Hand-over after the visit to the moulding works

The customer lifts large moulded and cast parts between stations and trims their edges by milling. They want a floor-standing six-axis industrial robot arm that does both, delivered with a milling spindle on it. We expect to sell 1,500 a year at a middle price.

What it must do
- Carry 180 kg at the tool flange, tool included.
- Reach 2.7 m from the base's turning axis to the wrist centre.
- Turn ±180° at the base. In the wrist, roll ±360°, bend ±130° and turn the tool ±360°, with the spindle connected.
- Axis speeds, from the floor up: 125, 115, 125, 182, 175 and 265°/s.
- Return to a point within ±0.2 mm.
- Hold its pose when power fails. If the base axis runs away at full speed with full load, something mechanical must catch it.

Limits
- At most 1,250 kg with the tool.
- Folded for transport with the tool on: 2.1 m high and 2.2 m long. It is set down by a hall crane.
- Chips and dust all day: IP54 for drives and connections. No loose cable near the cutter.

What it meets
- Floor plates already laid: eight M20 anchors on rectangles of 500 × 320 and 420 × 420 mm, and two 20 mm dowels.
- Tool flange to ISO 9409-1-125-6-M10.
- Their spindle: air-cooled, 400 V, 6 kW, body 103 × 130 mm, four M8 threads on 72 × 140 mm.
- A 400 V control cabinet beside the robot.
- 24 control lines and one air line for other tools, available at the forearm.

The maker is a mid-sized machine builder. It can call on sheet and tube work, plastics moulding and forming, forging, foundries for sand and metal moulds, extrusion, machining, gear cutting, hardening, welding, painting, electronics assembly and the usual catalogue suppliers.

---

**Loads at full stretch**

1. **Payload moments.** 180 kg weighs 1,766 N. With the wrist centre at 2.7 m, the flange is 2.60 m in front of the shoulder axis, so the payload alone asks 1,766 × 2.60 = 4,600 N·m there. With the arm's own weight I estimate 9,900 N·m. At the elbow the flange is at most 1.49 m away: 2,600 N·m, or about 3,900 with wrist, arm and motors.

**Reaching far and folding low**

2. **Link lengths.** The shoulder is 325 mm forward and 650 up, the lower arm is 1,150 long, and the wrist centre lies 1,225 out and 300 above the elbow. With the lower arm leaning 76°, reach is 325 + 1,150 sin 76° + √(1,225² + 300²) = 2,702 mm. The 300 offset lifts the wrist motors over the elbow hub, whose radius is 183.
3. **Folding.** With the lower arm upright, the casing would stand 650 + 1,150 + 468 = 2,268 mm high, which is too much. The shoulder therefore leans back as far as 60°. At 55° the robot is about 1.85 m high and 2.0 m long.

**Holding up the shoulder**

4. **A gas spring.** Without help the shoulder needs a reducer of about twice the elbow's rating. A counterweight giving 7.6 kN·m at 0.5 m would weigh 1,550 kg, more than the whole robot may. A bought 26 to 32 kN gas spring pushes on a pin 722 mm up the lower arm. At 76° lean its lever is 238 mm: 32 × 0.238 = 7.6 kN·m. Its dead centre lies 10° behind upright, so it also helps when the arm leans back. Over all poses I estimate at most 4,850 N·m left for a drive rated at 4,900.

**Six drives**

5. **Reducers that are also the joints.** Bought cycloidal reducers carry their own main bearings. Separate bearings and gears would add parts and play. Shoulder and elbow share one type, and the three main motors are alike, as are the three wrist motors.

| Axis | Ratio | Motor rpm at full speed (limit 4,500) | Motor torque × ratio, N·m | Reducer rating, N·m |
|---|---|---|---|---|
| Swivel | 199 | 4,140 | 5,700 | 3,100 |
| Shoulder | 208 | 3,990 | 5,900 | 4,900 |
| Elbow | 208 | 4,330 | 5,900 | 4,900 |
| Roll | 145 | 4,410 | 1,670 | 1,000 |
| Bend | 149 | 4,340 | 1,710 | 1,200 |
| Twist | 75 | 3,320 | 860 | 620 |

   These are motor ratings before losses. At 4.5 and 1.8 kW the motors give them up to about 1,500 rpm, so less torque is left at full speed. At the bend the payload at the flange asks 1,766 × 0.225 = 397 N·m. The twist holds 180 kg up to 350 mm off its axis.
6. **Wrist motors behind the elbow.** Three motors weigh 33 kg. At the wrist they would add about 400 N·m to the elbow and sit among the chips. Behind the casing they drive three concentric shafts through spur pairs; bevels turn the bend and twist drives round the corner. The roll shaft floats 1 mm each way in its front bearing, because the aluminium arm outgrows it by about 0.23 mm at 40 K.

**A full turn and a hard stop**

7. **A swinging lever.** A fixed block and dog, each 56 mm wide at 264 mm radius, would cost about 24° of turn. Here the dog swings a lever against one of two steel cups, 1.5° past ±180°. The loaded, outstretched arm holds about 7.3 kJ at full speed, or 183 kN over 40 mm. The cup's 54 × 5 wall yields at 770 mm² × 235 MPa = 181 kN and then hardens. A runaway motor pushes on. Its twin at the shoulder peaks at 12,250 N·m, so here it may reach 12,250 × 199/208 = 11,700 and add 11,700 × 0.2 rad = 2.3 kJ, or more if a stronger one is chosen: the wall must be thicker, and lever and dog checked for it. Cups are replaced after a crash.

**Lines that survive the motion**

8. **Main harness.** It rises through a 78 mm way in the swivel. Half a turn over about 0.47 m is 380°/m, and the cables must be rated for that twist. It then loops round shoulder and elbow in a sleeve. A loop outside the base would sweep the floor area.
9. **Spindle lead.** A free loop long enough for the wrist would hang by the cutter. A sheave on a sprung carriage under the forearm's shell moves 250 mm and pays out 500.

**Materials and making at 1,500 a year**

10. Sand casting suits the large hollow shapes: weldments need much fitting and machining, and metal moulds this size are dear at this volume.
   - Ductile iron: base, turning head, lower arm, wrist base and wrist body. The shapes need draft, core openings and 3 mm of stock on machined faces.
   - Aluminium A356: elbow casing and upper arm, since the elbow lifts them. Where the arm thins to 148/130 mm, the payload gives 1,766 N × 0.965 m / 128,800 mm³ = 13 MPa; the wrist's weight, braking and notches must still be added. A steel ring spreads the elbow carrier's screws. Heat treatment to T6 goes to an outside hardening shop.
   - Gears in 16MnCr5: turned, cut, case-hardened, and ground in bores and on bearing seats. Flanks are drawn as cut; the maker grinds or laps them after hardening.
   - Pins, sleeves and seats: turned steel. Flat covers and brackets: laser-cut sheet. Forearm shells: vacuum-formed ABS.
   - Bought: motors with brakes and absolute encoders, reducers, gas spring, bearings, seals, buffers, sockets, sheave and spindle.

**Assembly**

- Turn the head upside down; fit cable tube, centre gear and swivel reducer; bolt on the base through its open underside; turn it over.
- Fit the swivel motor, shoulder reducer and shoulder motor, then lower arm and gas spring.
- Bolt the elbow casing to the lower arm.
- Build the wrist on a bench, setting the bevels with shims. Slide the upper arm and its nested shafts onto it, then bolt this to the casing and add the wrist motors.
- Draw in the harness; fit retractor, tool and shells.
- Fill with grease, set the zeros with a gauge across paired holes, and test the brakes.
- In service, the encoder battery comes out on its own lid. A spare lead takes the new pack before the old one is unplugged.

**Check against the brief**

| Target | Verdict |
|---|---|
| 180 kg | To be tested; the shoulder has about 1% in hand on its rating, but nitrogen 20 K colder pushes 7% less: the worst pose must be worked out with that, and the reducer enlarged if need be |
| 2.7 m reach | Met, 2,702 mm |
| Base ±180° | Met; the stop acts at 181.5° |
| Wrist ranges, spindle connected | Met for roll or bend alone; not shown for the twist, whose ends use the lead's whole 500 mm: the longer retractor must add a reserve. Missed for combined moves: the controller must keep them within that length, and roll and twist wound the same way within about one turn. Question to the buyer: is that enough for trimming? |
| Speeds | Within the motors' speed limit for each axis moving alone; with 180 kg to be tested. The shoulder can then ask 4,850 N·m × 2.0 rad/s = 9.7 kW of its 4.5 kW motor, and the twist, with the load 350 mm off its axis, 618 N·m × 4.63 rad/s = 2.9 kW of its 1.8 kW one: main and wrist motors must be chosen for such bursts |
| ±0.2 mm | To be tested; backlash in the gears adds lost motion, at the swivel (0.36/144 + 0.25/67.5)/29 × 2,700 = 0.58 mm: a miss unless points are approached from one side only or these gears get less play |
| Holding without power | To be tested; every axis motor has a spring-closed brake, whose torque must still be specified: above 4,850/208 = 23 N·m for main motors, 618/75 = 8.2 for wrist motors |
| Runaway base | To be tested with the thicker cups |
| 1,250 kg | Not shown yet: 1,060 kg planned, and a piece-by-piece estimate gives 1,125; stronger motors and the other changes must fit into the 125 left |
| Folded size | Met, about 1.85 × 2.0 m |
| Crane | Three sling points; each leg's load must be worked out, then to be tested |
| IP54 | To be tested for gear rooms, motors and sockets; the base is open to the floor and, through the swivel's cable way, to chips from above: both must be closed to shield the contacts inside, below by a plate with a drain, above by a loose gaiter up to the harness's first clamp on the head, so that the cables keep their length to twist |
| No loose cable by the cutter | Missed; up to 0.5 m lies slack when the wrist folds back, on the side away from the cutter. Taking it up asks 250 mm more stroke, for which the shell has no room: a longer retractor must go on top of the elbow casing; then to be tested |
| Floor, spindle, cabinet, user lines | Met, but for the floor dowels' places, which the buyer must tell us |
| Tool flange | Met for bolt circle, threads and dowel hole; the 63 mm centring bore is still to be checked against the standard |
| Middle price | Not costed; quotes are needed before release |

**Trade-offs and open points**

- The spindle's conduit bends tighter than it should at its ends and is a wear part. Bell clamp and outlet guide, now of 55 and 50 mm radius, must grow to what the conduit permits, and so must the sheave, which bends it about as tightly.
- With the elbow folded and the shoulder 30° or more forward, the wrist can reach the head. The controller must prevent it.
- Fork tines would meet the head and swivel motor, so a forklift takes the robot only on a pallet. The lifting brackets must lose their fork tubes and the shelves beneath, which invite tines.
- At the elbow drive's peak torque the stop bar is stressed to about 790 MPa at its screw holes and may bend. It must be 50 mm thick, not 40: 790 × (40/50)² = 506 MPa, where quenched and tempered 42CrMo4 yields at about 650. Its screws must be 10 mm longer. The user socket above it must then move up about 10 mm, clear of the bar's screw heads.
- The foot of the wrist body's bridge is hard to feed in casting; the first castings should be cut open there.

**A runaway arm and a slack lead**

The model that follows has none of these changes yet. Cups, stop bar, brackets, sling loads, brakes and retractor hold up its release for safety, motors, the shoulder's reducer, gear play, conduit, the open base, quotes and the buyer's answers on the wrist and the floor dowels for the brief.

design.py (build123d, millimetres) builds the pieces and their assembly, and ends with product, the parts list, where each made piece names the folder of its shop programs. Its other words: bodies: what moves as one, the first standing still; joins: how the copies of a body hold; joints: a tree, each at 0 in the pose drawn; stops: copies that meet at the end of a range; loops: pins that close a linkage; couples: gears, screws, belts and cables; followers: pushed along until they touch; springs: their two ends; order: each copy with the way it comes from, and how far; show: about six seconds of the product at work; stands: false if it is held, hung or bolted down; mounted: what a wall, door or bench holds; pushed: stays until it is moved on; yearly: how many are made in a year; spec: the ratings, loads, sizes and flows of such a product; drives: what moves each axis; tools: tool points with their payload; harnesses: wires and cables with their ends, holds and runs, cut to length. Part 1 of 5:

FILE: design.py
"""Six-axis handling robot, 180 kg payload and 2.7 m reach, carrying a milling spindle."""

import cmath
import math
from bisect import bisect
from collections import namedtuple
from functools import cache
from itertools import accumulate

from build123d import *


X_OF = {"+X": (0, 1, 0), "-X": (0, -1, 0), "+Y": (1, 0, 0), "-Y": (1, 0, 0), "+Z": (1, 0, 0), "-Z": (1, 0, 0)}


def facing(way, x=0, y=0, z=0):
    """A work plane through x, y, z that looks the given way."""
    return Plane((x, y, z), X_OF[way], tuple(int(way[0] + "1") * (axis == way[1]) for axis in "XYZ"))


def polar(r, angle):
    return r * math.cos(math.radians(angle)), r * math.sin(math.radians(angle))


def circle_of(count, pcd, start=0):
    return tuple(polar(pcd / 2, start + 360 * k / count) for k in range(count))


def clusters(each, pcd, step):
    """Three groups of bolts, between a reducer's three crankshafts."""
    return tuple(polar(pcd / 2, middle + step * (k - (each - 1) / 2)) for middle in (60, 180, 300) for k in range(each))


def grid(xs, ys):
    return tuple((x, y) for x in xs for y in ys)


def grown(size, by):
    length, width, r = size
    return length + 2 * by, width + 2 * by, r + by


def pilot(d):
    """A bore too large for the boring head: it is milled, with room for the mill's tolerance."""
    return round(1.0006 * d, 1)


def journal(bearing):
    """A shaft's diameter under a pressed inner ring, k5 to m5."""
    return bearing.bore + BEARING_FIT


def housing(bearing):
    """A seat's diameter round a pressed outer ring, N7."""
    return bearing.d - BEARING_FIT


def zero_hole(plane):
    """One of the two holes that a gauge bridges when their axis stands at zero."""
    return Holes(plane, ((0, 0),), *ZERO_HOLE, through=False)


def dowel_hole(plane, rv, turn=0, hand=1):
    """For the diamond pin that clocks a reducer's carrier on its pilot; hand is -1 on the carrier's own face."""
    return Holes(plane, (polar(rv.dowel_circle / 2, turn + hand * DOWEL_ANGLE),), DOWEL[0], DOWEL[1] / 2 + 0.5, "reamed", False)


def tooling(name, plane, points, thickness):
    """Holes for the fixture's screws, sunk from both sides so that the faces can be milled over their heads."""
    back = Plane(plane.offset(-thickness).origin, plane.x_dir, -plane.z_dir)
    return {f"{name} {side} {what}": Holes(face, spots, d, depth, through=False)
            for side, face, spots in (("front", plane, points), ("back", back, tuple((x, -y) for x, y in points)))
            for what, d, depth in (("sinks", *TOOLING_SINK), ("holes", TOOLING_D, thickness / 2 + 1))}


Holes = namedtuple("Holes", "plane points d depth kind through sink", defaults=("plain", True, None))  # kind: plain, tapped, reamed; sink: counterbore d, depth
Seat = namedtuple("Seat", "plane d high open", defaults=(0,))  # a machined round floor, cleared to high above it; open: the hole already there
Flat = namedtuple("Flat", "plane length width high")  # a machined oblong face
Turned = namedtuple("Turned", "start outside inside", defaults=((),))  # steps of (diameter, z at its end)
Gear = namedtuple("Gear", "m z start end")
Bevel = namedtuple("Bevel", "m z mate face")  # the cone's apex is the origin
Keyway = namedtuple("Keyway", "w to start end")  # to: its floor, from the axis along +x
Bent = namedtuple("Bent", "t width leg flange")  # an angle: the leg lies along +x from the outer corner, the flange rises along +z
Bearing = namedtuple("Bearing", "bore d width")
Coil = namedtuple("Coil", "wire d turns free fitted")
Dog = namedtuple("Dog", "hub angle side r out z")  # a buffer's seat: r along a ray from a hub, out from the ray to one side
Motor = namedtuple("Motor", "side corner spigot spigot_h pcd bolt flange body cap length shaft shaft_l key key_to")
Reducer = namedtuple("Reducer", "flange case carrier race spigot bore flange_z plate disc length pins pin_circle pin throw "
                                "cam journal m sun crank face case_bolts case_m case_tapped bolts bolt_m through dowel_circle bearing")

DRAFT, STOCK, EDGE, SLIP, WIDE_SLIP, SEAL_FIT, BEND_R = 1.5, 3, 0.5, 0.04, 0.16, 0.3, 1.25
BEARING_FIT, PUSH, PRESS = 0.012, 0.02, 0.06  # interference of a pressed bearing ring, play of a pushed one, interference of a pressed hub or pin
FLOAT = 1  # end play, each way, of a shaft in a bearing that only guides it
HOBBED_PLAY, GROUND_PLAY = 0.06, 0.02  # share of its module by which a spur tooth is thinned: a hobbed one for the pilots' play and its run-out, a reducer's ground one
QUENCH_GROWTH = 0.001  # share of its diameter by which a gear may grow in case-hardening
BEVEL_BACKLASH, SHIM = 0.12, 0.5  # shims, picked to suit, take up the bevels' play
DOWEL, DOWEL_ANGLE, ZERO_HOLE = (10, 20), 98, (6, 8)
DIAMOND_PIN, DIAMOND = Turned(-DOWEL[1] / 2, ((DOWEL[0] + 0.02, 0), (DOWEL[0] - 0.01, DOWEL[1] / 2))), (8.5, 14.7)  # shank p6, head g6, and the rhombus of its flats
TOOLING_D, TOOLING_SINK = 8.5, (18, 6)
PITCH = {3: 0.5, 4: 0.7, 5: 0.8, 6: 1, 8: 1.25, 10: 1.5, 12: 1.75, 16: 2}
TAP_DRILL = {3: 2.5, 4: 3.3, 5: 4.2, 6: 5, 8: 6.8, 10: 8.5, 12: 10.2, 16: 14}
CLEAR = {3: 3.4, 4: 4.5, 5: 5.5, 6: 6.6, 8: 9, 10: 11, 12: 13.5, 16: 17.5}
CAP_HEAD = {3: (5.5, 2.5), 4: (7, 3), 5: (8.5, 4), 6: (10, 5), 8: (13, 6), 10: (16, 8), 12: (18, 10), 16: (24, 14)}  # ISO 4762: head, key

SHOULDER_X, SHOULDER_Z, LOWER_ARM, ELBOW_OFFSET, UPPER_ARM, WRIST = 325, 650, 1150, 300, 1225, 225
LEAN, RISE, ROLLED = -55, 2, -45
SHOULDER_RANGE, ELBOW_RANGE = (-60, 76), (-86, 90)

# Servomotors: z = 0 is the flange, the shaft points to -z, the sockets to +x
MAIN_MOTOR = Motor(side=180, corner=230, spigot=114.3, spigot_h=3.2, pcd=200, bolt=12, flange=18, body=165, cap=100, length=185, shaft=35, shaft_l=55, key=10, key_to=20.8)
WRIST_MOTOR = Motor(side=130, corner=165, spigot=110, spigot_h=6, pcd=145, bolt=8, flange=12, body=195, cap=84, length=228, shaft=24, shaft_l=50, key=8, key_to=15.3)
SOCKET_OUT, SOCKET_SIDE, SOCKET_BACK = 22, 22, 36

B6818, B6911, B6909, B6809, B6908 = Bearing(90, 115, 13), Bearing(55, 80, 13), Bearing(45, 68, 12), Bearing(45, 58, 7), Bearing(40, 62, 12)
B6806, B6004, B6003, B6903, B6002, B6900 = Bearing(30, 42, 7), Bearing(20, 42, 12), Bearing(17, 35, 10), Bearing(17, 30, 7), Bearing(15, 32, 9), Bearing(10, 22, 6)

# Two-stage cycloidal reducers: z = 0 is the carrier's face, the crank gears lie at the far end
SWIVEL_RV = Reducer(440, 380, 330, 360, 130, 115, (44, 74), 36, 16, 92, 42, 346, 12, 2.8, 56, 32, 2.5, 54, 36, 16,
                    circle_of(16, 410, 11.25), 12, False, clusters(4, 280, 15), 16, False, 280, None)
ARM_RV = Reducer(325, 284, 236, 266, 80, 56, (30, 68), 44, 17, 104, 52, 252, 8, 1.6, 50, 30, 1.5, 18, 72, 16,
                 circle_of(16, 304, 11.25), 12, True, clusters(4, 190, 17), 16, False, 190, None)
ROLL_RV = Reducer(189, 160, 130, 150, 90, 36, (18, 42), 24, 10, 62, 60, 141, 4.5, 0.8, 26, 16, 1, 42, 42, 10,
                  circle_of(12, 175, 15), 8, True, clusters(4, 104, 15), 8, True, 110, None)
BEND_RV = Reducer(221, 182, 152, 172, 98, 50, (22, 46), 26, 11, 66, 36, 164, 6, 1.4, 28, 18, 1.5, 24, 36, 10,
                  circle_of(12, 204, 15), 8, False, clusters(4, 120, 13), 8, True, 118, B6908)
TWIST_RV = Reducer(159, 133, 108, 124, 58, 28, (12, 30), 18, 7, 45, 48, 117, 4, 0.8, 20, 12, 1, 24, 39, 7,
                   circle_of(12, 146, 15), 6, True, clusters(2, 87, 22), 10, True, 84, B6806)
SPIGOT_H, CASE_BACK, GEAR_GAP, RACE_SHOULDER = 4, 4, 1.5, 2.5

MOTOR_SEAL, TUBE_SEAL, WASHER = Bearing(50, 72, 12), Bearing(90, 115, 12), Bearing(6.4, 18, 1.6)
TRUNNION_SEAL = Bearing(B6911.bore, B6911.d, 8)  # DIN 3760: shuts the bevel room outside the near cheek's bearing
BEND_SHIM, TWIST_SHIM, BEND_CAP, TWIST_CAP = Bearing(50, 62, SHIM), Bearing(36, 42, SHIM), Bearing(27, 32, 7), Bearing(18, 22, 4)
RING = {10: (9.6, 1, 13.2), 15: (14.3, 1, 18.7), 20: (19, 1.2, 23.6), 45: (42.5, 1.75, 49), 90: (86.5, 3, 99)}  # DIN 471: groove, thickness, outside
KEY, KEY_L, KEY_DEEP, KEY_HUB = 5, 20, 3, 2.3

# Swivel stop: a dog under the head swings a lever against either of two steel cups, just past half a turn each way
# In a crash the cup folds by 40 mm under 180 kN or more, which takes the 7.3 kJ of the loaded, outstretched arm at full speed; it is then replaced
SWIVEL_RANGE, OVERRUN = 180, 1.5
STOP_D, STOP_DEEP, STOP_BOSS, STOP_Z, DOG_D, DOG_SHANK, DOG_X, STOP_FIT = 40, 54, 96, 231, 56, 50, 264, 0.05
LEVER_X, LEVER_L, LEVER_W, LEVER_T, LEVER_EYE, LEVER_PLAY = -405, 180, 56, 24, 76, 1
LEVER_PLATE, LEVER_END_PLAY = 25, 0.5  # rolled plate strays by more than this play, so the lever is faced
CUP_D, CUP_WALL, CUP_HOLLOW, CUP_L, CUP_REACH, CUP_LEAD, CUP_Z, ABUTMENT = 54, 5, 60, 78, 104, 8, 241.5, (76, 76, 10)
DOG_END = Vector(polar(DOG_X, SWIVEL_RANGE + OVERRUN)) - (LEVER_X, 0)
LEVER_SWING = math.degrees(math.asin((DOG_D + LEVER_W) / 2 / DOG_END.length) - math.atan2(DOG_END.Y, DOG_END.X))
CUP_AIM = LEVER_SWING + CUP_LEAD + 90  # square to the lever when it is half folded
CUP_FOOT = Vector(CUP_REACH, LEVER_W / 2).rotate(Axis.Z, LEVER_SWING) + Vector(CUP_L, -CUP_D / 2).rotate(Axis.Z, CUP_AIM) + (LEVER_X, 0)
ABUTMENTS = [Plane((CUP_FOOT.X, side * CUP_FOOT.Y, CUP_Z), (*polar(1, side * CUP_AIM), 0)) for side in (-1, 1)]
CUP_SEATS = [Plane(at.origin, at.y_dir, at.z_dir * math.tan(math.radians(DRAFT)) - at.x_dir) for at in ABUTMENTS]
STOP_CUP = Turned(0, ((CUP_D, CUP_L),), ((CUP_D - 2 * CUP_WALL, CUP_HOLLOW), (CLEAR[8], CUP_L - 10), (15, CUP_L)))
STOP_PIN = Turned(-STOP_DEEP, ((STOP_D + STOP_FIT, LEVER_T + LEVER_END_PLAY), (56, LEVER_T + 7)))
STOP_DOG = Turned(1 - STOP_DEEP, ((DOG_SHANK + STOP_FIT, 0), (DOG_D, 43)))

# Base, in the product's frame
BASE_R, BASE_TOP, BASE_REAR, BASE_FRONT, FOOT_X, FOOT_Y, FOOT_H, BASE_WALL, DECK_Z = 242, 200, -450, 280, 295, 250, 30, 16, 168
BOX_L, BOX_W, BOX_H, BOX_ROOF, NECK_W, NOSE_W = 135, 490, 206, 38, 250, 246
BOX_SHOULDER = ((-380, 220), (-340, 220), (-262, 120), (-200, 120))  # carries the stop's load from the connector box into the base
PANEL_Z, PANEL, PANEL_T, PANEL_WINDOW, HATCH, HATCH_WINDOW, SHEET = 104, (420, 168), 6, (370, 120, 12), (200, 130), (150, 84, 12), 3
GASKET, GASKET_W, REBATE = 5, 8, 3.5  # a foam frame round each window, squeezed by 30% when its cover lies on the metal
LID_R, BASE_TOOLING = 10, grid((-266, 266), (-220, 220))
PANEL_SCREWS, HATCH_SCREWS = grid((-201, -100, 0, 100, 201), (-75, 75)), grid((-88, 88), (-53, 53))
INLET_D, INLET_X, INLET_CAP = 25, -385, 48  # a spare cable inlet in each side of the connector box
INLETS = [Plane((INLET_X, side * (BOX_W / 2 - (PANEL_Z + STOCK) * math.tan(math.radians(DRAFT))), PANEL_Z), (1, 0, 0), (0, *polar(1, 90 - side * (90 - DRAFT)))) for side in (-1, 1)]
BASE_CUTS = {
    "foot": Flat(facing("-Z", (BASE_REAR + FOOT_X) / 2), FOOT_X - BASE_REAR + 10, 2 * FOOT_Y + 10, STOCK + 1),
    "carrier face": Seat(facing("+Z", z=BASE_TOP), 370, STOCK + 1, 110),
    "pilot bore": Seat(facing("+Z", z=BASE_TOP - 8), pilot(SWIVEL_RV.spigot), 8, 110),
    "anchors": Holes(facing("+Z", z=FOOT_H + STOCK), grid((-250, 250), (-160, 160)) + grid((-210, 210), (-210, 210)), 22, FOOT_H + STOCK, sink=(42, STOCK)),
    "dowels": Holes(facing("-Z"), ((-150, 228), (150, -228)), 20, FOOT_H + STOCK, "reamed"),
    "carrier bolts": Holes(facing("-Z", z=DECK_Z), tuple((-x, y) for x, y in SWIVEL_RV.bolts), CLEAR[16], BASE_TOP - DECK_Z, sink=(28, 2)),
    "tooling holes": Holes(facing("+Z", z=FOOT_H + STOCK), BASE_TOOLING, TOOLING_D, FOOT_H + 2 * STOCK),
    "tooling sinks": Holes(facing("-Z"), BASE_TOOLING, *TOOLING_SINK, through=False),
    "earth bolt": Holes(facing("+Z", z=FOOT_H + STOCK), ((-150, 228),), 8, 15, "tapped", False),
    "panel screws": Holes(facing("-X", BASE_REAR, 0, PANEL_Z), PANEL_SCREWS, 6, 10, "tapped", False),
    "hatch screws": Holes(facing("+X", BASE_FRONT, 0, PANEL_Z + 6), HATCH_SCREWS, 6, 11, "tapped", False),
    "carrier dowel": dowel_hole(facing("+Z", z=BASE_TOP), SWIVEL_RV, 180),
    "stop face": Seat(facing("+Z", LEVER_X, 0, STOP_Z), STOP_BOSS + 12, STOCK + 1),
    "stop bore": Seat(facing("+Z", LEVER_X, 0, STOP_Z - STOP_DEEP), STOP_D, STOP_DEEP),
    **{f"cup thread {k}": Holes(plane, ((0, 0),), 8, 14, "tapped", False) for k, plane in enumerate(CUP_SEATS, 1)},
    **{f"inlet {k}": Holes(plane, ((0, 0),), INLET_D, BASE_WALL + 1) for k, plane in enumerate(INLETS, 1)},
    "zero hole": zero_hole(facing("-Y", 0, -BASE_R - 1, 160)),
}
# Harness clamps
BUNDLE_D, SLEEVE_D, CABLE_D, LEADS_D, CLAMP_T, BRACKET_PITCH = 32, 56, 16, 10, 2, 40
SADDLE_PITCH = {BUNDLE_D: 62, SLEEVE_D: 82}
# The tool's conduit clamp has a bell mouth, so that the lead can't kink as it winds round the wrist
BELL_NECK, BELL_H, BELL_R, BELL_FLARE, BELL_WALL, BELL_FOOT, BELL_SCREWS = (31, 51), 43, 55, 66, 7, (108, 18, 5), grid((-46, 46), (0,))
BELL_SLANT = 50  # the mouth's outer half leans back, to clear the roll reducer with the wrist folded; only a slack lead leaves that way


def saddle_screws(d):
    return grid((-SADDLE_PITCH[d] / 2, SADDLE_PITCH[d] / 2), (0,))


def clip_eye(d):
    """The middle of a P-clip's eye, beside its screw and above its foot."""
    return d / 2 + 9, d / 2 + 2.5


# Connector panel, seen from behind
POWER_AT, ENCODER_AT, USER_AT, TOOL_AT, AIR_AT, EARTH_AT, BATTERY_AT = (-68, 0), (74, 0), (-152, 42), (-152, 1), (-152, -40), (-112, -40), (3, 18)
POWER_SIZE, ENCODER_SIZE = 130, 70  # between the screws of bulkhead housings of sizes 24B and 6B: neither takes the other's plug
HEAVY_W, HEAVY_H, HEAVY_WINDOW, HEAVY_RIM, INSERT_BACK = 43, 28, 35, 20, 16
HEAVY_SCREWS = {size: grid((-16, 16), (-size / 2, size / 2)) for size in (POWER_SIZE, ENCODER_SIZE)}
HEAVY_CONTACTS = {POWER_SIZE: (*grid((-10, 0, 10), range(-44, 45, 8)), (0, -51)), ENCODER_SIZE: grid(range(-9, 10, 6), range(-15, 16, 6))}
PACK_LID, PACK_LID_H, PACK_WINDOW, PACK_LID_SCREWS = (88, 88, 4), 15, (60, 60, 5), grid((-39.5, 39.5), (-39.5, 39.5))
ROUND_HOLE, ROUND_SCREWS, AIR_HOLE, BATTERY_SCREWS = 24, grid((-12.5, 12.5), (-12.5, 12.5)), 21, grid((-23, 23), (0,))
PARKING, PARKING_AT = (9, 12, 10), (23, 19)
BOARD, BOARD_R, BOARD_AT, BOARD_SCREWS, STANDOFF_H = (84, 106, 1.6), 3, (137, 0), grid((-37, 37), (-48, 48)), 8
G3_8 = 16.662, 1.337  # ISO 228 pipe thread of the air ports
PANEL_THREADS = {name: Holes(facing("+Z", *at, PANEL_T), points, d, PANEL_T, "tapped") for name, at, points, d in (
    ("power", POWER_AT, HEAVY_SCREWS[POWER_SIZE], 4), ("encoder", ENCODER_AT, HEAVY_SCREWS[ENCODER_SIZE], 4), ("user", USER_AT, ROUND_SCREWS, 3), ("tool", TOOL_AT, ROUND_SCREWS, 3),
    ("board", BOARD_AT, BOARD_SCREWS, 3), ("lid", BATTERY_AT, PACK_LID_SCREWS, 4), ("earth", EARTH_AT, ((0, 0),), 6))}
PACK_LID_CUTS = {"rebate": Flat(facing("-Z", z=REBATE), *grown(PACK_WINDOW, GASKET_W + 0.5)[:2], REBATE),
                 "clip screws": Holes(facing("-Z", z=REBATE), BATTERY_SCREWS, 4, 6, "tapped", False),
                 "lid screws": Holes(facing("+Z", z=PACK_LID_H), PACK_LID_SCREWS, CLEAR[4], PACK_LID_H)}
BASE_BRACKET, BASE_BRACKET_Z, BASE_BRACKET_HOLE, BASE_BRACKET_SCREWS = Bent(6, 88, 300, 36), 48, 23, (-30, 30)
BASE_BRACKET_THREADS = {"panel": Holes(facing("-X", z=BASE_BRACKET_HOLE), grid(BASE_BRACKET_SCREWS, (0,)), 6, BASE_BRACKET.t, "tapped"),
                        "clamp": Holes(Plane((280, 0, BASE_BRACKET.t), (0, 1, 0)), saddle_screws(BUNDLE_D), 6, BASE_BRACKET.t, "tapped")}

# Turning head, in the product's frame
HEAD_Z, HEAD_PARTING, HEAD_R, HEAD_DECK, GEAR_ROOM_Z, MOTOR_X, MOTOR_Z = 274, 350, 233, 372, 356, -165, 427
CARRIER_Y, SEAT_Y, MOTOR_Y, SEAT_D, SEAT_SCREWS = 108, 148, 166, 270, circle_of(6, 250)
LEDGE_X, LEDGE_Y, LEDGE_Z = (-90, 225), -310, (309, 364)
BOSS_X, BOSS_Z, BOSS_R, PIN_Y, PIN_PILOT, PIN_SCREWS = 370, 395, 72, -76, 76, circle_of(6, 104, 30)  # the balancer's dead centre lies 10 degrees behind upright
CHEEK_WALL, CHEEK_WINDOW, CLIP_PAD = 16, (10, 560, 100), facing("-Y", -34, 102, 640)
CHEEK = [(290, -190, 440, 112, 214), (305, -222, 484, 100, 229), (328, -240, 512, 95, 237), (350, -246, 524, 93, 239), (400, -238, 523, 99, 237),
         (500, -200, 519, 107, 233), (650, -99, 512, 112, 224), (737, -4, 498, 115, 216), (790, 112, 459, 117, 206), (825, 222, 408, 120, 196),
         (843, 296, 352, 130, 180)]  # z, x0, x1, y0, y1
CHEEK_ROOF = (784, 132, 430, 117, 206)  # where its room ends
FORK_X, FORK_BOLT_Z, LEDGE_CLAMP, POST_X, POST_Z = 140, 330, (-45, -252, LEDGE_Z[1]), -135, 384
SHOULDER_BOSS_Y, PAD_Y, FORK_BOLTS = 250, 244, grid((-40, 40), (0,))
# A three-legged sling takes the near fork bracket, the eyebolt on the cheek, and a far bracket on the rear pad whose eye lies behind the centre of gravity
FAR_PADS, FAR_PAD = {name: Plane((x, PAD_Y, FORK_BOLT_Z), (-1, 0, 0), (0, 1, 0)) for name, x in (("rear", -210), ("front", 210))}, (126, 48, 12)
EYEBOLT_EYE, EYEBOLT_COLLAR, EYEBOLT_L = (35, 63), (35, 13), 27  # DIN 580 M16
USER_PAD, USER_PAD_SCREWS, CHEEK_PADS = (104, 26, 12), grid((-38, 38), (0,)), [facing("+Y", 60, PAD_Y, z) for z in (410, 460)]  # for the user's equipment
DRAIN, DRAIN_WAY = facing("+Y", y=HEAD_R - 1, z=HEAD_Z + 25), (8, 57)  # at the foot of the gear room, across from its inlet
HEAD_CUTS = {
    "case face": Seat(facing("-Z", z=HEAD_Z), 480, STOCK + 1, 340),
    "case bore": Seat(facing("-Z", z=HEAD_Z + 20), pilot(SWIVEL_RV.case), 20, 340),
    "case bolts": Holes(facing("-Z", z=HEAD_Z), SWIVEL_RV.case_bolts, 12, 24, "tapped", False),
    "tube face": Seat(facing("+Z", z=HEAD_DECK), 132, 8, 80),
    "tube bore": Seat(facing("+Z", z=GEAR_ROOM_Z - 1), 96, HEAD_DECK - GEAR_ROOM_Z + 1, 88),
    "tube screws": Holes(facing("+Z", z=HEAD_DECK), circle_of(4, 114, 45), 6, 10, "tapped", False),
    "motor face": Flat(facing("+Z", MOTOR_X, -4, MOTOR_Z), 204, 196, STOCK + 1),
    "motor spigot": Seat(facing("+Z", MOTOR_X, 0, MOTOR_Z - 4), pilot(MAIN_MOTOR.spigot), 4, 56),
    "seal bore": Seat(facing("+Z", MOTOR_X, 0, MOTOR_Z - 18), MOTOR_SEAL.d, 14, 56),
    "motor screws": Holes(facing("+Z", MOTOR_X, 0, MOTOR_Z), circle_of(4, MAIN_MOTOR.pcd, 45), 12, 22, "tapped", False),
    "clamp face": Flat(facing("+Z", *LEDGE_CLAMP), 44, 130, 14),
    "clamp screws": Holes(Plane(LEDGE_CLAMP, (0, 1, 0)), saddle_screws(SLEEVE_D), 6, 10, "tapped", False),
    "grease port in": Holes(facing("+Z", z=HEAD_DECK + STOCK), ((40, -150),), 10, HEAD_DECK + STOCK - GEAR_ROOM_Z, "tapped"),
    "grease port out": Holes(DRAIN, ((0, 0),), 10, 14, "tapped", False),
    "drain way": Holes(DRAIN, ((0, 0),), *DRAIN_WAY),
    "tooling holes": Holes(facing("+Z", z=LEDGE_Z[1] + STOCK), ((20, -284), (204, -284), (204, -150)), TOOLING_D, LEDGE_Z[1] + STOCK - LEDGE_Z[0]),
    **tooling("tooling", facing("+Y", SHOULDER_X, SEAT_Y, SHOULDER_Z), circle_of(3, 200), SEAT_Y - CARRIER_Y),
    "carrier face": Seat(facing("-Y", SHOULDER_X, CARRIER_Y, SHOULDER_Z), 340, 12, 66),
    "pilot bore": Seat(facing("-Y", SHOULDER_X, CARRIER_Y + 8, SHOULDER_Z), ARM_RV.spigot, 8, 66),
    "pin face": Seat(facing("-Y", BOSS_X, PIN_Y, BOSS_Z), 156, 8, 62),
    "pin bore": Seat(facing("-Y", BOSS_X, PIN_Y + 12, BOSS_Z), PIN_PILOT, 12, 62),
    "pin screws": Holes(facing("-Y", BOSS_X, PIN_Y, BOSS_Z), PIN_SCREWS, 10, 20, "tapped", False),
    "fork face": Flat(facing("-Y", sum(LEDGE_X) / 2, LEDGE_Y, FORK_BOLT_Z), 330, 100, STOCK + 1),
    "fork bolts": Holes(facing("-Y", FORK_X, LEDGE_Y, FORK_BOLT_Z), FORK_BOLTS, 16, 28, "tapped", False),
    **{f"{name} pad face": Flat(plane, *grown(FAR_PAD, 6)[:2], STOCK + 1) for name, plane in FAR_PADS.items()},
    **{f"{name} pad bolts": Holes(plane, FORK_BOLTS, 16, 28, "tapped", False) for name, plane in FAR_PADS.items()},
    "eyebolt thread": Holes(facing("+Z", SHOULDER_X, 155, CHEEK[-1][0]), ((0, 0),), 16, 30, "tapped", False),
    **{f"user pad {k}": Holes(plane, USER_PAD_SCREWS, 8, 12, "tapped", False) for k, plane in enumerate(CHEEK_PADS, 1)},
    "dog face": Seat(facing("-Z", DOG_X, 0, HEAD_Z), STOP_BOSS + 8, STOCK + 1),
    "dog bore": Seat(facing("-Z", DOG_X, 0, HEAD_Z + STOP_DEEP), DOG_SHANK, STOP_DEEP, 40),
    "swivel zero hole": zero_hole(facing("-Y", 0, LEDGE_Y, FORK_BOLT_Z)),
    "shoulder zero hole": zero_hole(facing("+X", 512, 168, SHOULDER_Z)),
    "carrier dowel": dowel_hole(facing("-Y", SHOULDER_X, CARRIER_Y, SHOULDER_Z), ARM_RV),
    "post face": Flat(facing("-Y", POST_X, -95, POST_Z + 29), 90, 54, 8),
    "post screws": Holes(facing("-Y", POST_X, -95, POST_Z + 21), grid((-BRACKET_PITCH / 2, BRACKET_PITCH / 2), (0,)), 8, 14, "tapped", False),
    "clip screw": Holes(CLIP_PAD, ((0, 0),), 6, 10, "tapped", False),
    "motor seat": Seat(facing("+Y", SHOULDER_X, SEAT_Y, SHOULDER_Z), SEAT_D, 20, 66),
    "carrier bolts": Holes(facing("+Y", SHOULDER_X, SEAT_Y, SHOULDER_Z), ARM_RV.bolts, CLEAR[16], SEAT_Y - CARRIER_Y, sink=(26, 17)),
    "seat screws": Holes(facing("-Y", SHOULDER_X, CARRIER_Y, SHOULDER_Z), SEAT_SCREWS, 8, SEAT_Y - CARRIER_Y, "tapped"),
}
TUBE_TOP, TUBE_WAY = 380, 78
CABLE_TUBE = Turned(196, ((90 - SLIP, 289.9), (RING[90][0], 293), (B6818.bore - PUSH, 349), (96 - SLIP, HEAD_DECK), (130, TUBE_TOP)),
                    ((TUBE_WAY, TUBE_TOP),))
TUBE_CUTS = {"screws": Holes(facing("+Z", z=TUBE_TOP), HEAD_CUTS["tube screws"].points, CLEAR[6], TUBE_TOP - HEAD_DECK)}
CENTRE_SUN, CENTRE_TEETH = Gear(2.5, SWIVEL_RV.sun, 293, 310), Gear(2, 144, 330, 349)  # hobbed apart, then welded together
CENTRE_GEAR = Turned(293, ((140, 310), (128, 330), (125 - SLIP, 349)), ((housing(B6818), 306), (108, 336), (housing(B6818), 349)))
CENTRE_WHEEL = Turned(330, ((292, 349),), ((125, 349),))
SPACER_L = CENTRE_GEAR.inside[1][1] - CENTRE_GEAR.inside[0][1] - 0.2
CENTRE_SPACER = Turned(0, ((98, SPACER_L),), ((B6818.bore + 0.2, SPACER_L),))  # between the inner rings of the centre gear's bearings

# Motor gears: z runs from the motor's flange along its shaft, and each keyway runs out in a groove
SWIVEL_TEETH, INPUT_TEETH = Gear(2, 21, 76, 102), Gear(1.5, ARM_RV.sun, 162, 182)
MAIN_BORE, WRIST_BORE = ((35, 49), (42.5, 55)), ((24, 44), (32, 50), (9, 60))
SWIVEL_PINION = Turned(4, ((50, 62), (36, 76), (46, 102)), (*MAIN_BORE, (9, 102)))
INPUT_GEAR = Turned(4, ((50, 76), (23, 162), (30, 182)), (*MAIN_BORE, (9, 182)))
KEYWAY_PLAY = 0.08  # DIN 6885 hub width D10, so that a hardened gear still slides over its motor's key
MAIN_KEYWAY, WRIST_KEYWAY = Keyway(MAIN_MOTOR.key + KEYWAY_PLAY, MAIN_MOTOR.key_to, 4, 50), Keyway(WRIST_MOTOR.key + KEYWAY_PLAY, WRIST_MOTOR.key_to, 7, 45)
PINION_TEETH = {"roll": Gear(2, 26, 74, 90), "bend": Gear(2, 31, 48, 64), "twist": Gear(2, 36, 20, 36)}
PINIONS = {"roll": Turned(7, ((40, 74), (56, 90)), (*WRIST_BORE, (15, 90))),
           "bend": Turned(7, ((40, 48), (66, 64)), (*WRIST_BORE, (15, 64))),
           "twist": Turned(7, ((40, 20), (76, 36), (40, 60)), WRIST_BORE)}
MOTOR_SEAT = Turned(0, ((SEAT_D - WIDE_SLIP, 18),), ((MOTOR_SEAL.d, 12), (60, 14), (MAIN_MOTOR.spigot, 18)))
SEAT_CUTS = {"seat screws": Holes(facing("+Z", z=18), SEAT_SCREWS, CLEAR[8], 18),
             "motor screws": Holes(facing("+Z", z=18), circle_of(4, MAIN_MOTOR.pcd, 45), 12, 18, "tapped")}

# Lower arm: x from the shoulder to the elbow, y backward, z toward its outer side
ARM_PARTING, ARM_FACE, ARM_SEAT, ARM_SKIRT, ARM_WALL, HUB_R, ELBOW_R = 20, 72, -40, -98, 14, 183, 174
ARM = [(10, -168, 168, -84, 60), (110, -160, 160, -88, 62), (240, -134, 134, -88, 64), (400, -121, 121, -86, 66), (560, -115, 115, -82, 66),
       (700, -111, 111, -60, 68), (800, -110, 110, -34, 84), (900, -114, 114, -26, 100), (1000, -134, 134, -28, 75), (1070, -148, 148, -30, 62),
       (1140, -154, 154, -30, 56)]  # x, y0, y1, z0, z1
BALANCER_X, CORE_HOLES, CORE_HOLE_D, CORE_FACE, CORE_COVER_D, CORE_SCREWS = 722, (330, 540), 90, -90, 130, circle_of(4, 112, 45)
CLAMP_PADS, CLAMP_SKEW = ((326, 162), (900, 150)), 18  # the lower bracket clears the balancer with the arm on its rear buffer
# Overrun buffers on the lower arm, which meet lugs just past each end of the shoulder's and the elbow's range
BUFFER_D, BUFFER_H, BUFFER_STUD, DOG_HALF, LUG_T = 50, 25, 12, 28, 50
SHOULDER_DOGS = (Dog(0, 56, 1, 218, 0, -66), Dog(0, -56, -1, 218, 0, -66))
ELBOW_DOGS = (Dog(LOWER_ARM, 180, 1, 230, 128, 48), Dog(LOWER_ARM, 180, -1, 130, 151, -10))


def beside(dog, along, out, turn=0):
    """A point from the middle of a buffer's seat, about the dog's hub, with its axis turned."""
    return tuple(Vector(dog.r + along, dog.side * (dog.out + out)).rotate(Axis.Z, dog.angle - turn))[:2]


def buffer_seat(dog):
    """The dog's face, which leans with the draft."""
    x, y = beside(dog, 0, -abs(dog.z - ARM_PARTING) * math.tan(math.radians(DRAFT)))
    lean = math.copysign(math.tan(math.radians(DRAFT)), dog.z - ARM_PARTING)
    return Plane((dog.hub + x, y, dog.z), (*polar(1, dog.angle), 0), (*polar(1, dog.angle + 90 * dog.side), lean))


def stop_lug(dog, limit):
    """The corners of the lug that a buffer meets, 2 nearer for the draft."""
    return [beside(dog, along * DOG_HALF, BUFFER_H + back, limit + math.copysign(OVERRUN, limit)) for along, back in ((-1, -2), (1, -2), (1, LUG_T), (-1, LUG_T))]


ARM_CUTS = {
    "shoulder seat": Seat(facing("-Z", 0, 0, ARM_SEAT), 330, STOCK + 1, 270),
    "elbow seat": Seat(facing("-Z", LOWER_ARM, 0, ARM_SEAT), 360, STOCK + 1, 270),
    **{f"{name} bore": Seat(facing("-Z", x, 0, 0), pilot(ARM_RV.case), -ARM_SEAT, 262) for name, x in (("shoulder", 0), ("elbow", LOWER_ARM))},
    **{f"cover face {k}": Seat(facing("-Z", x, 0, CORE_FACE), 146, STOCK + 1, 84) for k, x in enumerate(CORE_HOLES, 1)},
    **{f"cover screws {k}": Holes(facing("-Z", x, 0, CORE_FACE), CORE_SCREWS, 6, 11, "tapped", False) for k, x in enumerate(CORE_HOLES, 1)},
    **{f"{name} bolts": Holes(facing("+Z", x, 0, ARM_FACE), ARM_RV.case_bolts, CLEAR[12], ARM_FACE - ARM_SEAT, sink=(20, 13)) for name, x in (("shoulder", 0), ("elbow", LOWER_ARM))},
    "grease ports": Holes(facing("+Z", z=ARM_FACE), grid((0, LOWER_ARM), (-105, 105)), 10, 20, "tapped"),
    "gate": Flat(facing("-X", 2 - HUB_R, 0, 45), 90, 90, STOCK),
    "pin face": Seat(facing("+Z", BALANCER_X, 0, -PIN_Y), 148, 12, 62),
    "pin bore": Seat(facing("+Z", BALANCER_X, 0, -PIN_Y - 12), PIN_PILOT, 12, 62),
    "pin screws": Holes(facing("+Z", BALANCER_X, 0, -PIN_Y), PIN_SCREWS, 10, 20, "tapped", False),
    **{f"bracket face {k}": Flat(facing("+Y", *at, ARM_PARTING), 100, 60, STOCK + 1) for k, at in enumerate(CLAMP_PADS, 1)},
    **{f"bracket screws {k}": Holes(facing("+Y", *at, ARM_PARTING), grid((-BRACKET_PITCH / 2, BRACKET_PITCH / 2), (0,)), 8, 14, "tapped", False) for k, at in enumerate(CLAMP_PADS, 1)},
    **{f"buffer thread {k}": Holes(buffer_seat(dog), ((0, 0),), 10, BUFFER_STUD + 2, "tapped", False) for k, dog in enumerate(SHOULDER_DOGS + ELBOW_DOGS, 1)},
    "shoulder zero hole": zero_hole(facing("-Y", 0, -HUB_R, 0)),
    "elbow zero hole": zero_hole(facing("+Y", LOWER_ARM, ELBOW_R, 0)),
}
HARNESS_BRACKET, BRACKET_FOOT = Bent(8, 64, 218, 210), 18
CLAMP_SCREWS = tuple(at for skew in (-CLAMP_SKEW, 0, CLAMP_SKEW) for at in circle_of(2, SADDLE_PITCH[SLEEVE_D], skew))  # one bracket serves three places
HARNESS_THREADS = {"clamp": Holes(Plane((0, 0, 152), (0, 0, 1), (-1, 0, 0)), CLAMP_SCREWS, 6, HARNESS_BRACKET.t, "tapped")}

# Gas balancer
EYE_Y, EYE_W, PIN_D, EYES, BARREL, SHROUD, PISTON = -146, 80, 50, (150, 110), (100, 640), (116, 72, 450), (50, 470)
EYE_SCREWS = circle_of(8, 118, 22.5)  # of the lower eye's bearing cover
BALANCER_PIN = Turned(-10, ((PIN_PILOT - SLIP, 0), (130, 18), (64, 30), (PIN_D - SLIP, 110.2)))
PIN_CUTS = {"flange screws": Holes(facing("+Z", z=18), PIN_SCREWS, CLEAR[10], 18), "cap screw": Holes(facing("+Z", z=110.2), ((0, 0),), 12, 28, "tapped", False)}
PIN_CAP = Turned(0, ((104, 18),), ((CLEAR[12], 6), (20, 18)))

# Elbow casing: the elbow axis is y, the upper arm points along x
CASING_PARTING, CASING_Y, CASING_R, CASE_X, CASE_WALL, MOTOR_R = 60, (45, 193), 183, (165, 275), 18, 88
MOTOR_ANGLE = {"roll": 90, "bend": 210, "twist": 330}  # about the arm, from +y
ROOT_D, ROOT_SPIGOT, ROOT_T, ROOT_SCREWS, LUG_X, LUG_Z = 220, 130, 22, circle_of(10, 192), -160, 156
MOTOR_AT = {axis: polar(MOTOR_R, angle) for axis, angle in MOTOR_ANGLE.items()}
SIDE_WALL_Y, CASE_SIDE = 162, -149
# A boss under the bend motor's lower outer screw, where the gear case slopes away
MOTOR_BOSS_D, MOTOR_BOSS = 18, facing("-X", CASE_X[0], *tuple(Vector(MOTOR_AT["bend"]) + polar(WRIST_MOTOR.pcd / 2, 225) + (0, ELBOW_OFFSET))[:2])
CASE_PADS = [Plane((x, CASE_SIDE - 4, ELBOW_OFFSET - 42), (0, 0, 1), (0, -1, 0)) for x in (195, 245)]
TOP_PADS = [Plane((pad.origin.X, 10, ELBOW_OFFSET + 168), (0, 1, 0)) for pad in CASE_PADS]
PRESSURE_RING, RING_Y = Bearing(150, 230, 6), 125  # spreads the carrier bolts' load over the aluminium
STOP_BAR, STOP_BAR_AT, STOP_BAR_SCREWS = (60, 156, 40), facing("+Z", -127, 62, 179), ((-15, 4), (15, 4), (15, 58))  # meets a buffer when the elbow straightens
CASING_CUTS = {
    "carrier face": Seat(facing("-Y", y=CARRIER_Y), 296, STOCK + 1, 66),
    "pilot bore": Seat(facing("-Y", y=CARRIER_Y + 8), ARM_RV.spigot, 8, 66),
    "carrier dowel": dowel_hole(facing("-Y", y=CARRIER_Y), ARM_RV),
    "motor seat": Seat(facing("+Y", y=SEAT_Y), SEAT_D, 20, PRESSURE_RING.d - 10),
    "ring face": Seat(facing("+Y", y=RING_Y), PRESSURE_RING.d + 2, SEAT_Y - RING_Y, 66),
    "carrier bolts": Holes(facing("+Y", y=RING_Y), ARM_RV.bolts, CLEAR[16], RING_Y - CARRIER_Y),
    "seat screws": Holes(facing("-Y", y=CARRIER_Y), SEAT_SCREWS, 8, SEAT_Y - CARRIER_Y, "tapped"),
    "arm face": Flat(facing("+X", CASE_X[1], 0, ELBOW_OFFSET + 20), 330, 300, 10),
    "arm bore": Seat(facing("+X", CASE_X[1] - CASE_WALL - 1, 0, ELBOW_OFFSET), ROOT_SPIGOT, CASE_WALL + 1, 120),
    "bearing seat": Seat(facing("+X", CASE_X[0] + 8, 0, ELBOW_OFFSET), housing(B6003), 11),
    "relief face": Seat(facing("+X", CASE_X[0] + 6.5, 0, ELBOW_OFFSET), B6003.d - 4, 12.5),  # leaves a shoulder for the outer ring only
    "arm screws": Holes(facing("+X", CASE_X[1], 0, ELBOW_OFFSET), ROOT_SCREWS, 10, 21, "tapped", False),
    "grease ports": Holes(facing("+X", CASE_X[1], 0, ELBOW_OFFSET), (polar(126, MOTOR_ANGLE["roll"]), polar(126, MOTOR_ANGLE["twist"])), 10, CASE_WALL, "tapped"),
    **tooling("case tooling", facing("+X", CASE_X[1], 0, ELBOW_OFFSET), grid((-122, 122), (50,)), CASE_X[1] - CASE_X[0]),
    **tooling("hub tooling", facing("+Y", y=RING_Y), circle_of(3, 200), RING_Y - CARRIER_Y),
    "motor face": Flat(facing("-X", CASE_X[0], -10, ELBOW_OFFSET + 36), 310, 273, 10),
    "boss face": Seat(MOTOR_BOSS, MOTOR_BOSS_D + 10, STOCK + 1),
    **{f"{axis} spigot": Seat(facing("-X", CASE_X[0] + CASE_WALL + 1, y, ELBOW_OFFSET + z), pilot(WRIST_MOTOR.spigot), CASE_WALL + 1, 100) for axis, (y, z) in MOTOR_AT.items()},
    **{f"{axis} screws": Holes(facing("-X", CASE_X[0], y, ELBOW_OFFSET + z), circle_of(4, WRIST_MOTOR.pcd, 45), 8, 15, "tapped", False) for axis, (y, z) in MOTOR_AT.items()},
    "bracket face": Flat(facing("-X", LUG_X, 100, LUG_Z), 130, 76, 6),
    "bracket screws": Holes(facing("-X", LUG_X, 106, LUG_Z), grid((-BRACKET_PITCH / 2, BRACKET_PITCH / 2), (0,)), 8, 16, "tapped", False),
    **{f"user pad {k}": Holes(plane, USER_PAD_SCREWS, 8, 12, "tapped", False) for k, plane in enumerate(CASE_PADS, 1)},
    **{f"top pad {k}": Holes(plane, USER_PAD_SCREWS, 8, 14, "tapped", False) for k, plane in enumerate(TOP_PADS, 1)},
    "zero hole": zero_hole(facing("-X", 1 - CASING_R, 116)),
    "bar face": Flat(STOP_BAR_AT, 130, 190, 6),
    "bar screws": Holes(STOP_BAR_AT, STOP_BAR_SCREWS, 16, 34, "tapped", False),
}
STOP_BAR_CUTS = {"screws": Holes(facing("+Z", z=STOP_BAR[2]), STOP_BAR_SCREWS, CLEAR[16], STOP_BAR[2])}
ELBOW_BRACKET, ELBOW_ROW, ELBOW_FOOT, ELBOW_USER, ELBOW_AIR = Bent(6, 112, 276, 36), 164, (263, -6), 34, -16
ELBOW_THREADS = {"clamp": Holes(facing("-Z", 64, 22), saddle_screws(SLEEVE_D), 6, ELBOW_BRACKET.t, "tapped"),
                 "socket": Holes(facing("-Z", ELBOW_ROW, ELBOW_USER), ROUND_SCREWS, 3, ELBOW_BRACKET.t, "tapped")}

# Upper arm: z along the roll axis from the casing's face
R_FACE = 250  # the roll reducer's face, behind the wrist centre
ARM_END = UPPER_ARM - R_FACE - ROLL_RV.flange_z[1] - CASE_X[1]
TUBE_D, TUBE_BORE, COLLAR_D, COLLAR_L, SHELL_Y, SHELL_SCREWS = 148, 130, 192, 58, 92, grid((120, 270), (-40, 40))
ARM_ROOT, ROOT_NECK, COLLAR_NECK, LAND = ((ROOT_SPIGOT - WIDE_SLIP, 0), (ROOT_D, ROOT_T)), 170, 158, 5
ARM_BORE = Turned(-6, (), ((housing(B6909), 10), (58, ARM_END - 68), (housing(B6909), ARM_END - 56), (136, ARM_END - 22), (ROLL_RV.case, ARM_END)))
# Retractor of the tool's lead, inside the shell: two springs push a sheave back, and the lead round it pays out twice the stroke
# That serves each wrist axis' whole range; while this tool is fitted, the controller keeps their combined moves within it
RETRACTOR_STROKE, RETRACTOR_Y, RETRACTOR_POSTS, OUTLET_Z, ANCHOR_AIM = 250, 81, (57.5, 442.5), 490, 6
POST, POST_SCREWS, ROD_D, ROD_PITCH, ROD_H, ROD_DEEP = (25, 80, 30), grid((0,), (-32, 32)), 16, 34, 18, 12
OUTLET_BORE, OUTLET_H, OUTLET_R, OUTLET_FLARES, OUTLET_WALL, OUTLET_FOOT, OUTLET_SCREWS = 20, 41, 50, (35, 55), 5, (18, 56, 5), grid((0,), (-22, 22))
RETRACTOR_PADS = {name: (Plane((0, RETRACTOR_Y, z), (0, 0, 1), (0, 1, 0)), foot, screws) for name, z, foot, screws in (
    ("rear post", RETRACTOR_POSTS[0], POST, POST_SCREWS), ("front post", RETRACTOR_POSTS[1], POST, POST_SCREWS), ("outlet", OUTLET_Z, OUTLET_FOOT, OUTLET_SCREWS))}
ROD_SPAN, ROD_PLACES = RETRACTOR_POSTS[1] - RETRACTOR_POSTS[0] - POST[0], grid((-ROD_PITCH / 2, ROD_PITCH / 2), (0,))
CARRIAGE, CARRIAGE_LIFT, COIL_POCKET, SHEAVE_X, SHEAVE, GROOVE_R = (ROD_SPAN - RETRACTOR_STROKE, 65, 30), 5, (21, 70), -7, Bearing(12, 132, 24), 61
COIL = Coil(wire=1.25, d=20, turns=48, free=490, fitted=RETRACTOR_STROKE + COIL_POCKET[1])  # keeps 13 to 33 N on the lead
GUIDE_ROD = Turned(0, ((ROD_D - WIDE_SLIP, ROD_SPAN + 2 * ROD_DEEP - 1),))
SHEAVE_BUSH = Turned(0, ((22, 2), (SHEAVE.bore - WIDE_SLIP, SHEAVE.width + 2.5)), ((CLEAR[6], SHEAVE.width + 2.5),))
KEEPER, KEEPER_REACH = Bent(2, 20, 84, 25), 72.5  # holds a slack lead in the sheave's groove
POST_FACE = facing("+X", POST[0] / 2, 0, ROD_H)
POST_CUTS = {"screws": Holes(facing("+Z", z=POST[2]), POST_SCREWS, CLEAR[6], POST[2]),
             "rod seats": Holes(POST_FACE, ROD_PLACES, ROD_D, ROD_DEEP, "reamed", False)}
CARRIAGE_CUTS = {"rod bores": Holes(facing("+X", CARRIAGE[0] / 2, 0, ROD_H - CARRIAGE_LIFT), ROD_PLACES, ROD_D, CARRIAGE[0], "reamed", sink=COIL_POCKET),
                 "sheave screw": Holes(facing("+Z", SHEAVE_X, 0, CARRIAGE[2]), ((0, 0),), 6, 18, "tapped", False)}
UPPER_CUTS = {
    "root screws": Holes(facing("+Z", z=ROOT_T), ROOT_SCREWS, CLEAR[10], ROOT_T),
    "collar screws": Holes(facing("-Z", z=ARM_END - COLLAR_L), ROLL_RV.case_bolts, CLEAR[8], COLLAR_L),
    **{f"grease port {way}": Holes(facing(way, 0, side * COLLAR_D / 2, ARM_END - 40), ((0, 0),), 10, 30, "tapped") for way, side in (("+Y", 1), ("-Y", -1))},
    **{f"shell screws {way}": Holes(facing(way, side * SHELL_Y), tuple((y, z) for z, y in SHELL_SCREWS), 6, 11, "tapped", False) for way, side in (("+X", 1), ("-X", -1))},
    "zero hole": zero_hole(facing("-X", -COLLAR_D / 2, 0, ARM_END - 12)),
    **{f"{name} pad face": Flat(plane, foot[0] + 14, foot[1] + 24, STOCK + 1) for name, (plane, foot, _) in RETRACTOR_PADS.items()},
    **{f"{name} pad screws": Holes(plane, screws, 6, 17 if foot == POST else 11, "tapped", False) for name, (plane, foot, screws) in RETRACTOR_PADS.items()},
}

# Concentric wrist shafts and their wheels: z along the roll axis from the elbow
SUN_X = UPPER_ARM - R_FACE - ROLL_RV.length - 1

FRONT_X = CASE_X[1] + ARM_END - 56 + FLOAT  # the roll shaft floats in its front bearing, as the aluminium arm grows more with heat
ROLL_SUN = Gear(1, ROLL_RV.sun, SUN_X - 11, SUN_X)
ROLL_SHAFT = Turned(249, ((journal(B6909), 285), (50, FRONT_X - B6909.width - 2 * FLOAT), (B6909.bore - PUSH, FRONT_X), (RING[45][0], FRONT_X + 1.85), (45 - SLIP, FRONT_X + 5),
                          (39, ROLL_SUN.start), (44, SUN_X)), ((34, SUN_X),))
BEND_SHAFT = Turned(217, ((30 - PUSH, 246), (29, 248), (32, UPPER_ARM - 220), (29, UPPER_ARM - 218), (30 - SLIP, UPPER_ARM - 187)), ((20, UPPER_ARM - 187),))
TWIST_SHAFT = Turned(174, ((17 - PUSH, UPPER_ARM - 149),))
WHEEL_TEETH = {"roll": Gear(2, 62, 240, 254), "bend": Gear(2, 57, 214, 228), "twist": Gear(2, 52, 186, 200)}
# The bend wheel runs in the roll wheel, and the twist shaft in the bend wheel and the casing, so that each lies between two bearings
WHEELS = {"roll": Turned(240, ((128, 254), (64, 271), (52, 273)), ((housing(B6809), 247), (53, 249), (journal(B6909) - PRESS, 273))),
          "bend": Turned(206, ((48, 214), (118, 228), (48, 240), (journal(B6809), 248)), ((housing(B6003), 216), (30, 248))),
          "twist": Turned(183, ((22, 184), (32, 186), (108, 200), (32, 205), (22, 206)), ((17, 206),))}
SHAFT_KEYS = {"roll": (261,), "bend": (229, UPPER_ARM - 203), "twist": (194.5, UPPER_ARM - 164)}

# Wrist gears: z from the apex of each bevel
BEND_PINION_TEETH, BEND_WHEEL_TEETH, MITRE = Bevel(3, 20, 30, 14), Bevel(3, 30, 20, 14), Bevel(2.5, 20, 20, 8)
BEND_PINION = Turned(35, ((50, 54), (48, 56), (journal(B6809), 63), (44, 204), (journal(B6809), 211), (RING[45][0], 212.85), (45 - SLIP, 217)),
                     ((housing(B6903), 42), (24, 115), (housing(B6903), 122), (30, 183), (36, 187), (30, 217)))
TWIST_PINION = Turned(20, ((28, 33), (21, 35), (journal(B6903), 42), (17 - PUSH, 148)))
BEND_SUN, TWIST_SUN = Gear(1.5, BEND_RV.sun, 123, 134), Gear(1, TWIST_RV.sun, 78, 86)
# Each input runs in its reducer's carrier behind the bevel, and in a tail bearing beyond the sun
BEND_INPUT = Turned(27, ((70, 39), (46, 52), (journal(B6908), 64), (30, 123), (39, 134), (20, 144), (15 - PUSH, 153), (RING[15][0], 154.1), (15 - SLIP, 157)), ((60, 28), (0, 157)))
TWIST_INPUT = Turned(20, ((33.5, 28), (journal(B6806), 35), (20, 78), (26, 86), (13, 90), (10 - PUSH, 96), (RING[10][0], 97.1), (10 - SLIP, 99)))
CROSS_SHAFT = Turned(20, ((26, 32), (journal(B6004), 44), (19, 83), (journal(B6004), 95), (RING[20][0], 96.3), (20 - PUSH, 117.5), (RING[20][0], 118.8), (20 - SLIP, 122)))
COUPLING, CROSS_KEY = Turned(122, ((21, 123), (28, 180)), ((17, 180),)), 107
SPRING_PIN, SPRING_PIN_Z = (6, 26), 135  # fixes the coupling to the twist bevel; it is driven in and out through the bend bevel's wall
SPRING_PIN_CUTS = {name: {"cross hole": Holes(facing("+Y", 0, across / 2, SPRING_PIN_Z), ((0, 0),), d, across)}
                   for name, d, across in (("twist bevel", SPRING_PIN[0], B6903.bore), ("coupling", SPRING_PIN[0], COUPLING.outside[1][0]), ("bend bevel", 8, B6809.bore))}
CROSS_TEETH, LAY_TEETH, LAY_X = Gear(2, 69, 103, 117.5), Gear(2, 46, 103, 117.5), 115
CROSS_WHEEL, LAY_WHEEL = (Turned(96.3, ((36, g.start), (g.m * (g.z + 2), g.end)), ((20, g.end),)) for g in (CROSS_TEETH, LAY_TEETH))
CARTRIDGE_D, CARTRIDGE_X, TRUNNION_D = 68, 205, 58
CARTRIDGE = Turned(56, ((66, 172), (CARTRIDGE_D - SLIP, CARTRIDGE_X + SHIM), (88, 211)), ((housing(B6809), 63), (54, 204), (housing(B6809), 211)))
TRUNNION = Turned(32, ((B6911.bore - PUSH, 56 + FLOAT), (TRUNNION_D - SLIP, 90 + SHIM), (86, 95)), ((housing(B6004), 44), (36, 83), (housing(B6004), 95)))
CARTRIDGE_SCREWS, TRUNNION_SCREWS = circle_of(4, 78, 45), circle_of(4, 72, 45)
BEND_SOCKET = Keyway(KEY, 15 + KEY_HUB, 186, 217)
CARTRIDGE_CUTS = {"screws": Holes(facing("+Z", z=211), CARTRIDGE_SCREWS, CLEAR[5], 6 - SHIM)}
TRUNNION_CUTS = {"screws": Holes(facing("+Z", z=95), TRUNNION_SCREWS, CLEAR[5], 5 - SHIM)}

# Wrist base and body: the wrist centre is the origin, the bend axis is y
TONGUE_R, TONGUE_Y, FORK_Y, CHEEK_Y, POCKET_Y, NEAR_R, FAR_R, NOSE_X = 70, 56, 58, 112, -90, 116, 119, 147
NECK = [(-205, -76, 76, -76, 76, 2), (-175, -70, 70, -66, 66, 2), (-145, -59, 59, -50, 50, 2.2), (-110, -53, 53, -43, 43, 2.6), (-30, -50, 50, -43, 43, 2.8)]
COVER_SCREWS = (*(polar(98, a) for a in (60, 108, 156, 204, 252, 300)), *((LAY_X + 36, z) for z in (-52, 52)))
PORT_X, PORT_Z = 110, 50  # the bosses of the mitres' grease ports
NEAR_SEAT = B6911.width + TRUNNION_SEAL.width  # one bore takes bearing and seal
WRIST_BASE_CUTS = {
    "carrier face": Seat(facing("-X", -R_FACE), 170, STOCK + 3, 58),
    "pilot bore": Seat(facing("-X", -CARTRIDGE_X), ROLL_RV.spigot, R_FACE - CARTRIDGE_X, 58),
    "cartridge bore": Seat(facing("-X", -170), CARTRIDGE_D, CARTRIDGE_X - 170, 58),
    "carrier bolts": Holes(facing("-X", -R_FACE), ROLL_RV.bolts, 8, 16, "tapped", False),
    "carrier dowel": dowel_hole(facing("-X", -R_FACE), ROLL_RV),
    "cartridge screws": Holes(facing("-X", -CARTRIDGE_X), CARTRIDGE_SCREWS, 5, 10, "tapped", False),
    "reducer face": Seat(facing("+Y", y=TONGUE_Y), 150, STOCK + 1, 88),
    "reducer bore": Seat(facing("+Y", y=40), BEND_RV.spigot, TONGUE_Y - 40, 88),
    "reducer bolts": Holes(facing("+Y", y=TONGUE_Y), BEND_RV.bolts, 8, 16, "tapped", False),
    "bearing face": Seat(facing("-Y", y=-TONGUE_Y), 150, STOCK + 1, 68),
    "bearing seat": Seat(facing("-Y", y=NEAR_SEAT - TONGUE_Y), housing(B6911), NEAR_SEAT, 68),
    "reducer dowel": dowel_hole(facing("+Y", y=TONGUE_Y), BEND_RV),
    **{f"grease port {way}": Holes(facing(way, z=side * TONGUE_R), ((0, 0),), 10, 20, "tapped") for way, side in (("+Z", 1), ("-Z", -1))},
    "roll zero hole": zero_hole(facing("-Y", 12 - R_FACE, -80)),
    "bend zero hole": zero_hole(facing("+Z", 0, -28, TONGUE_R)),
}
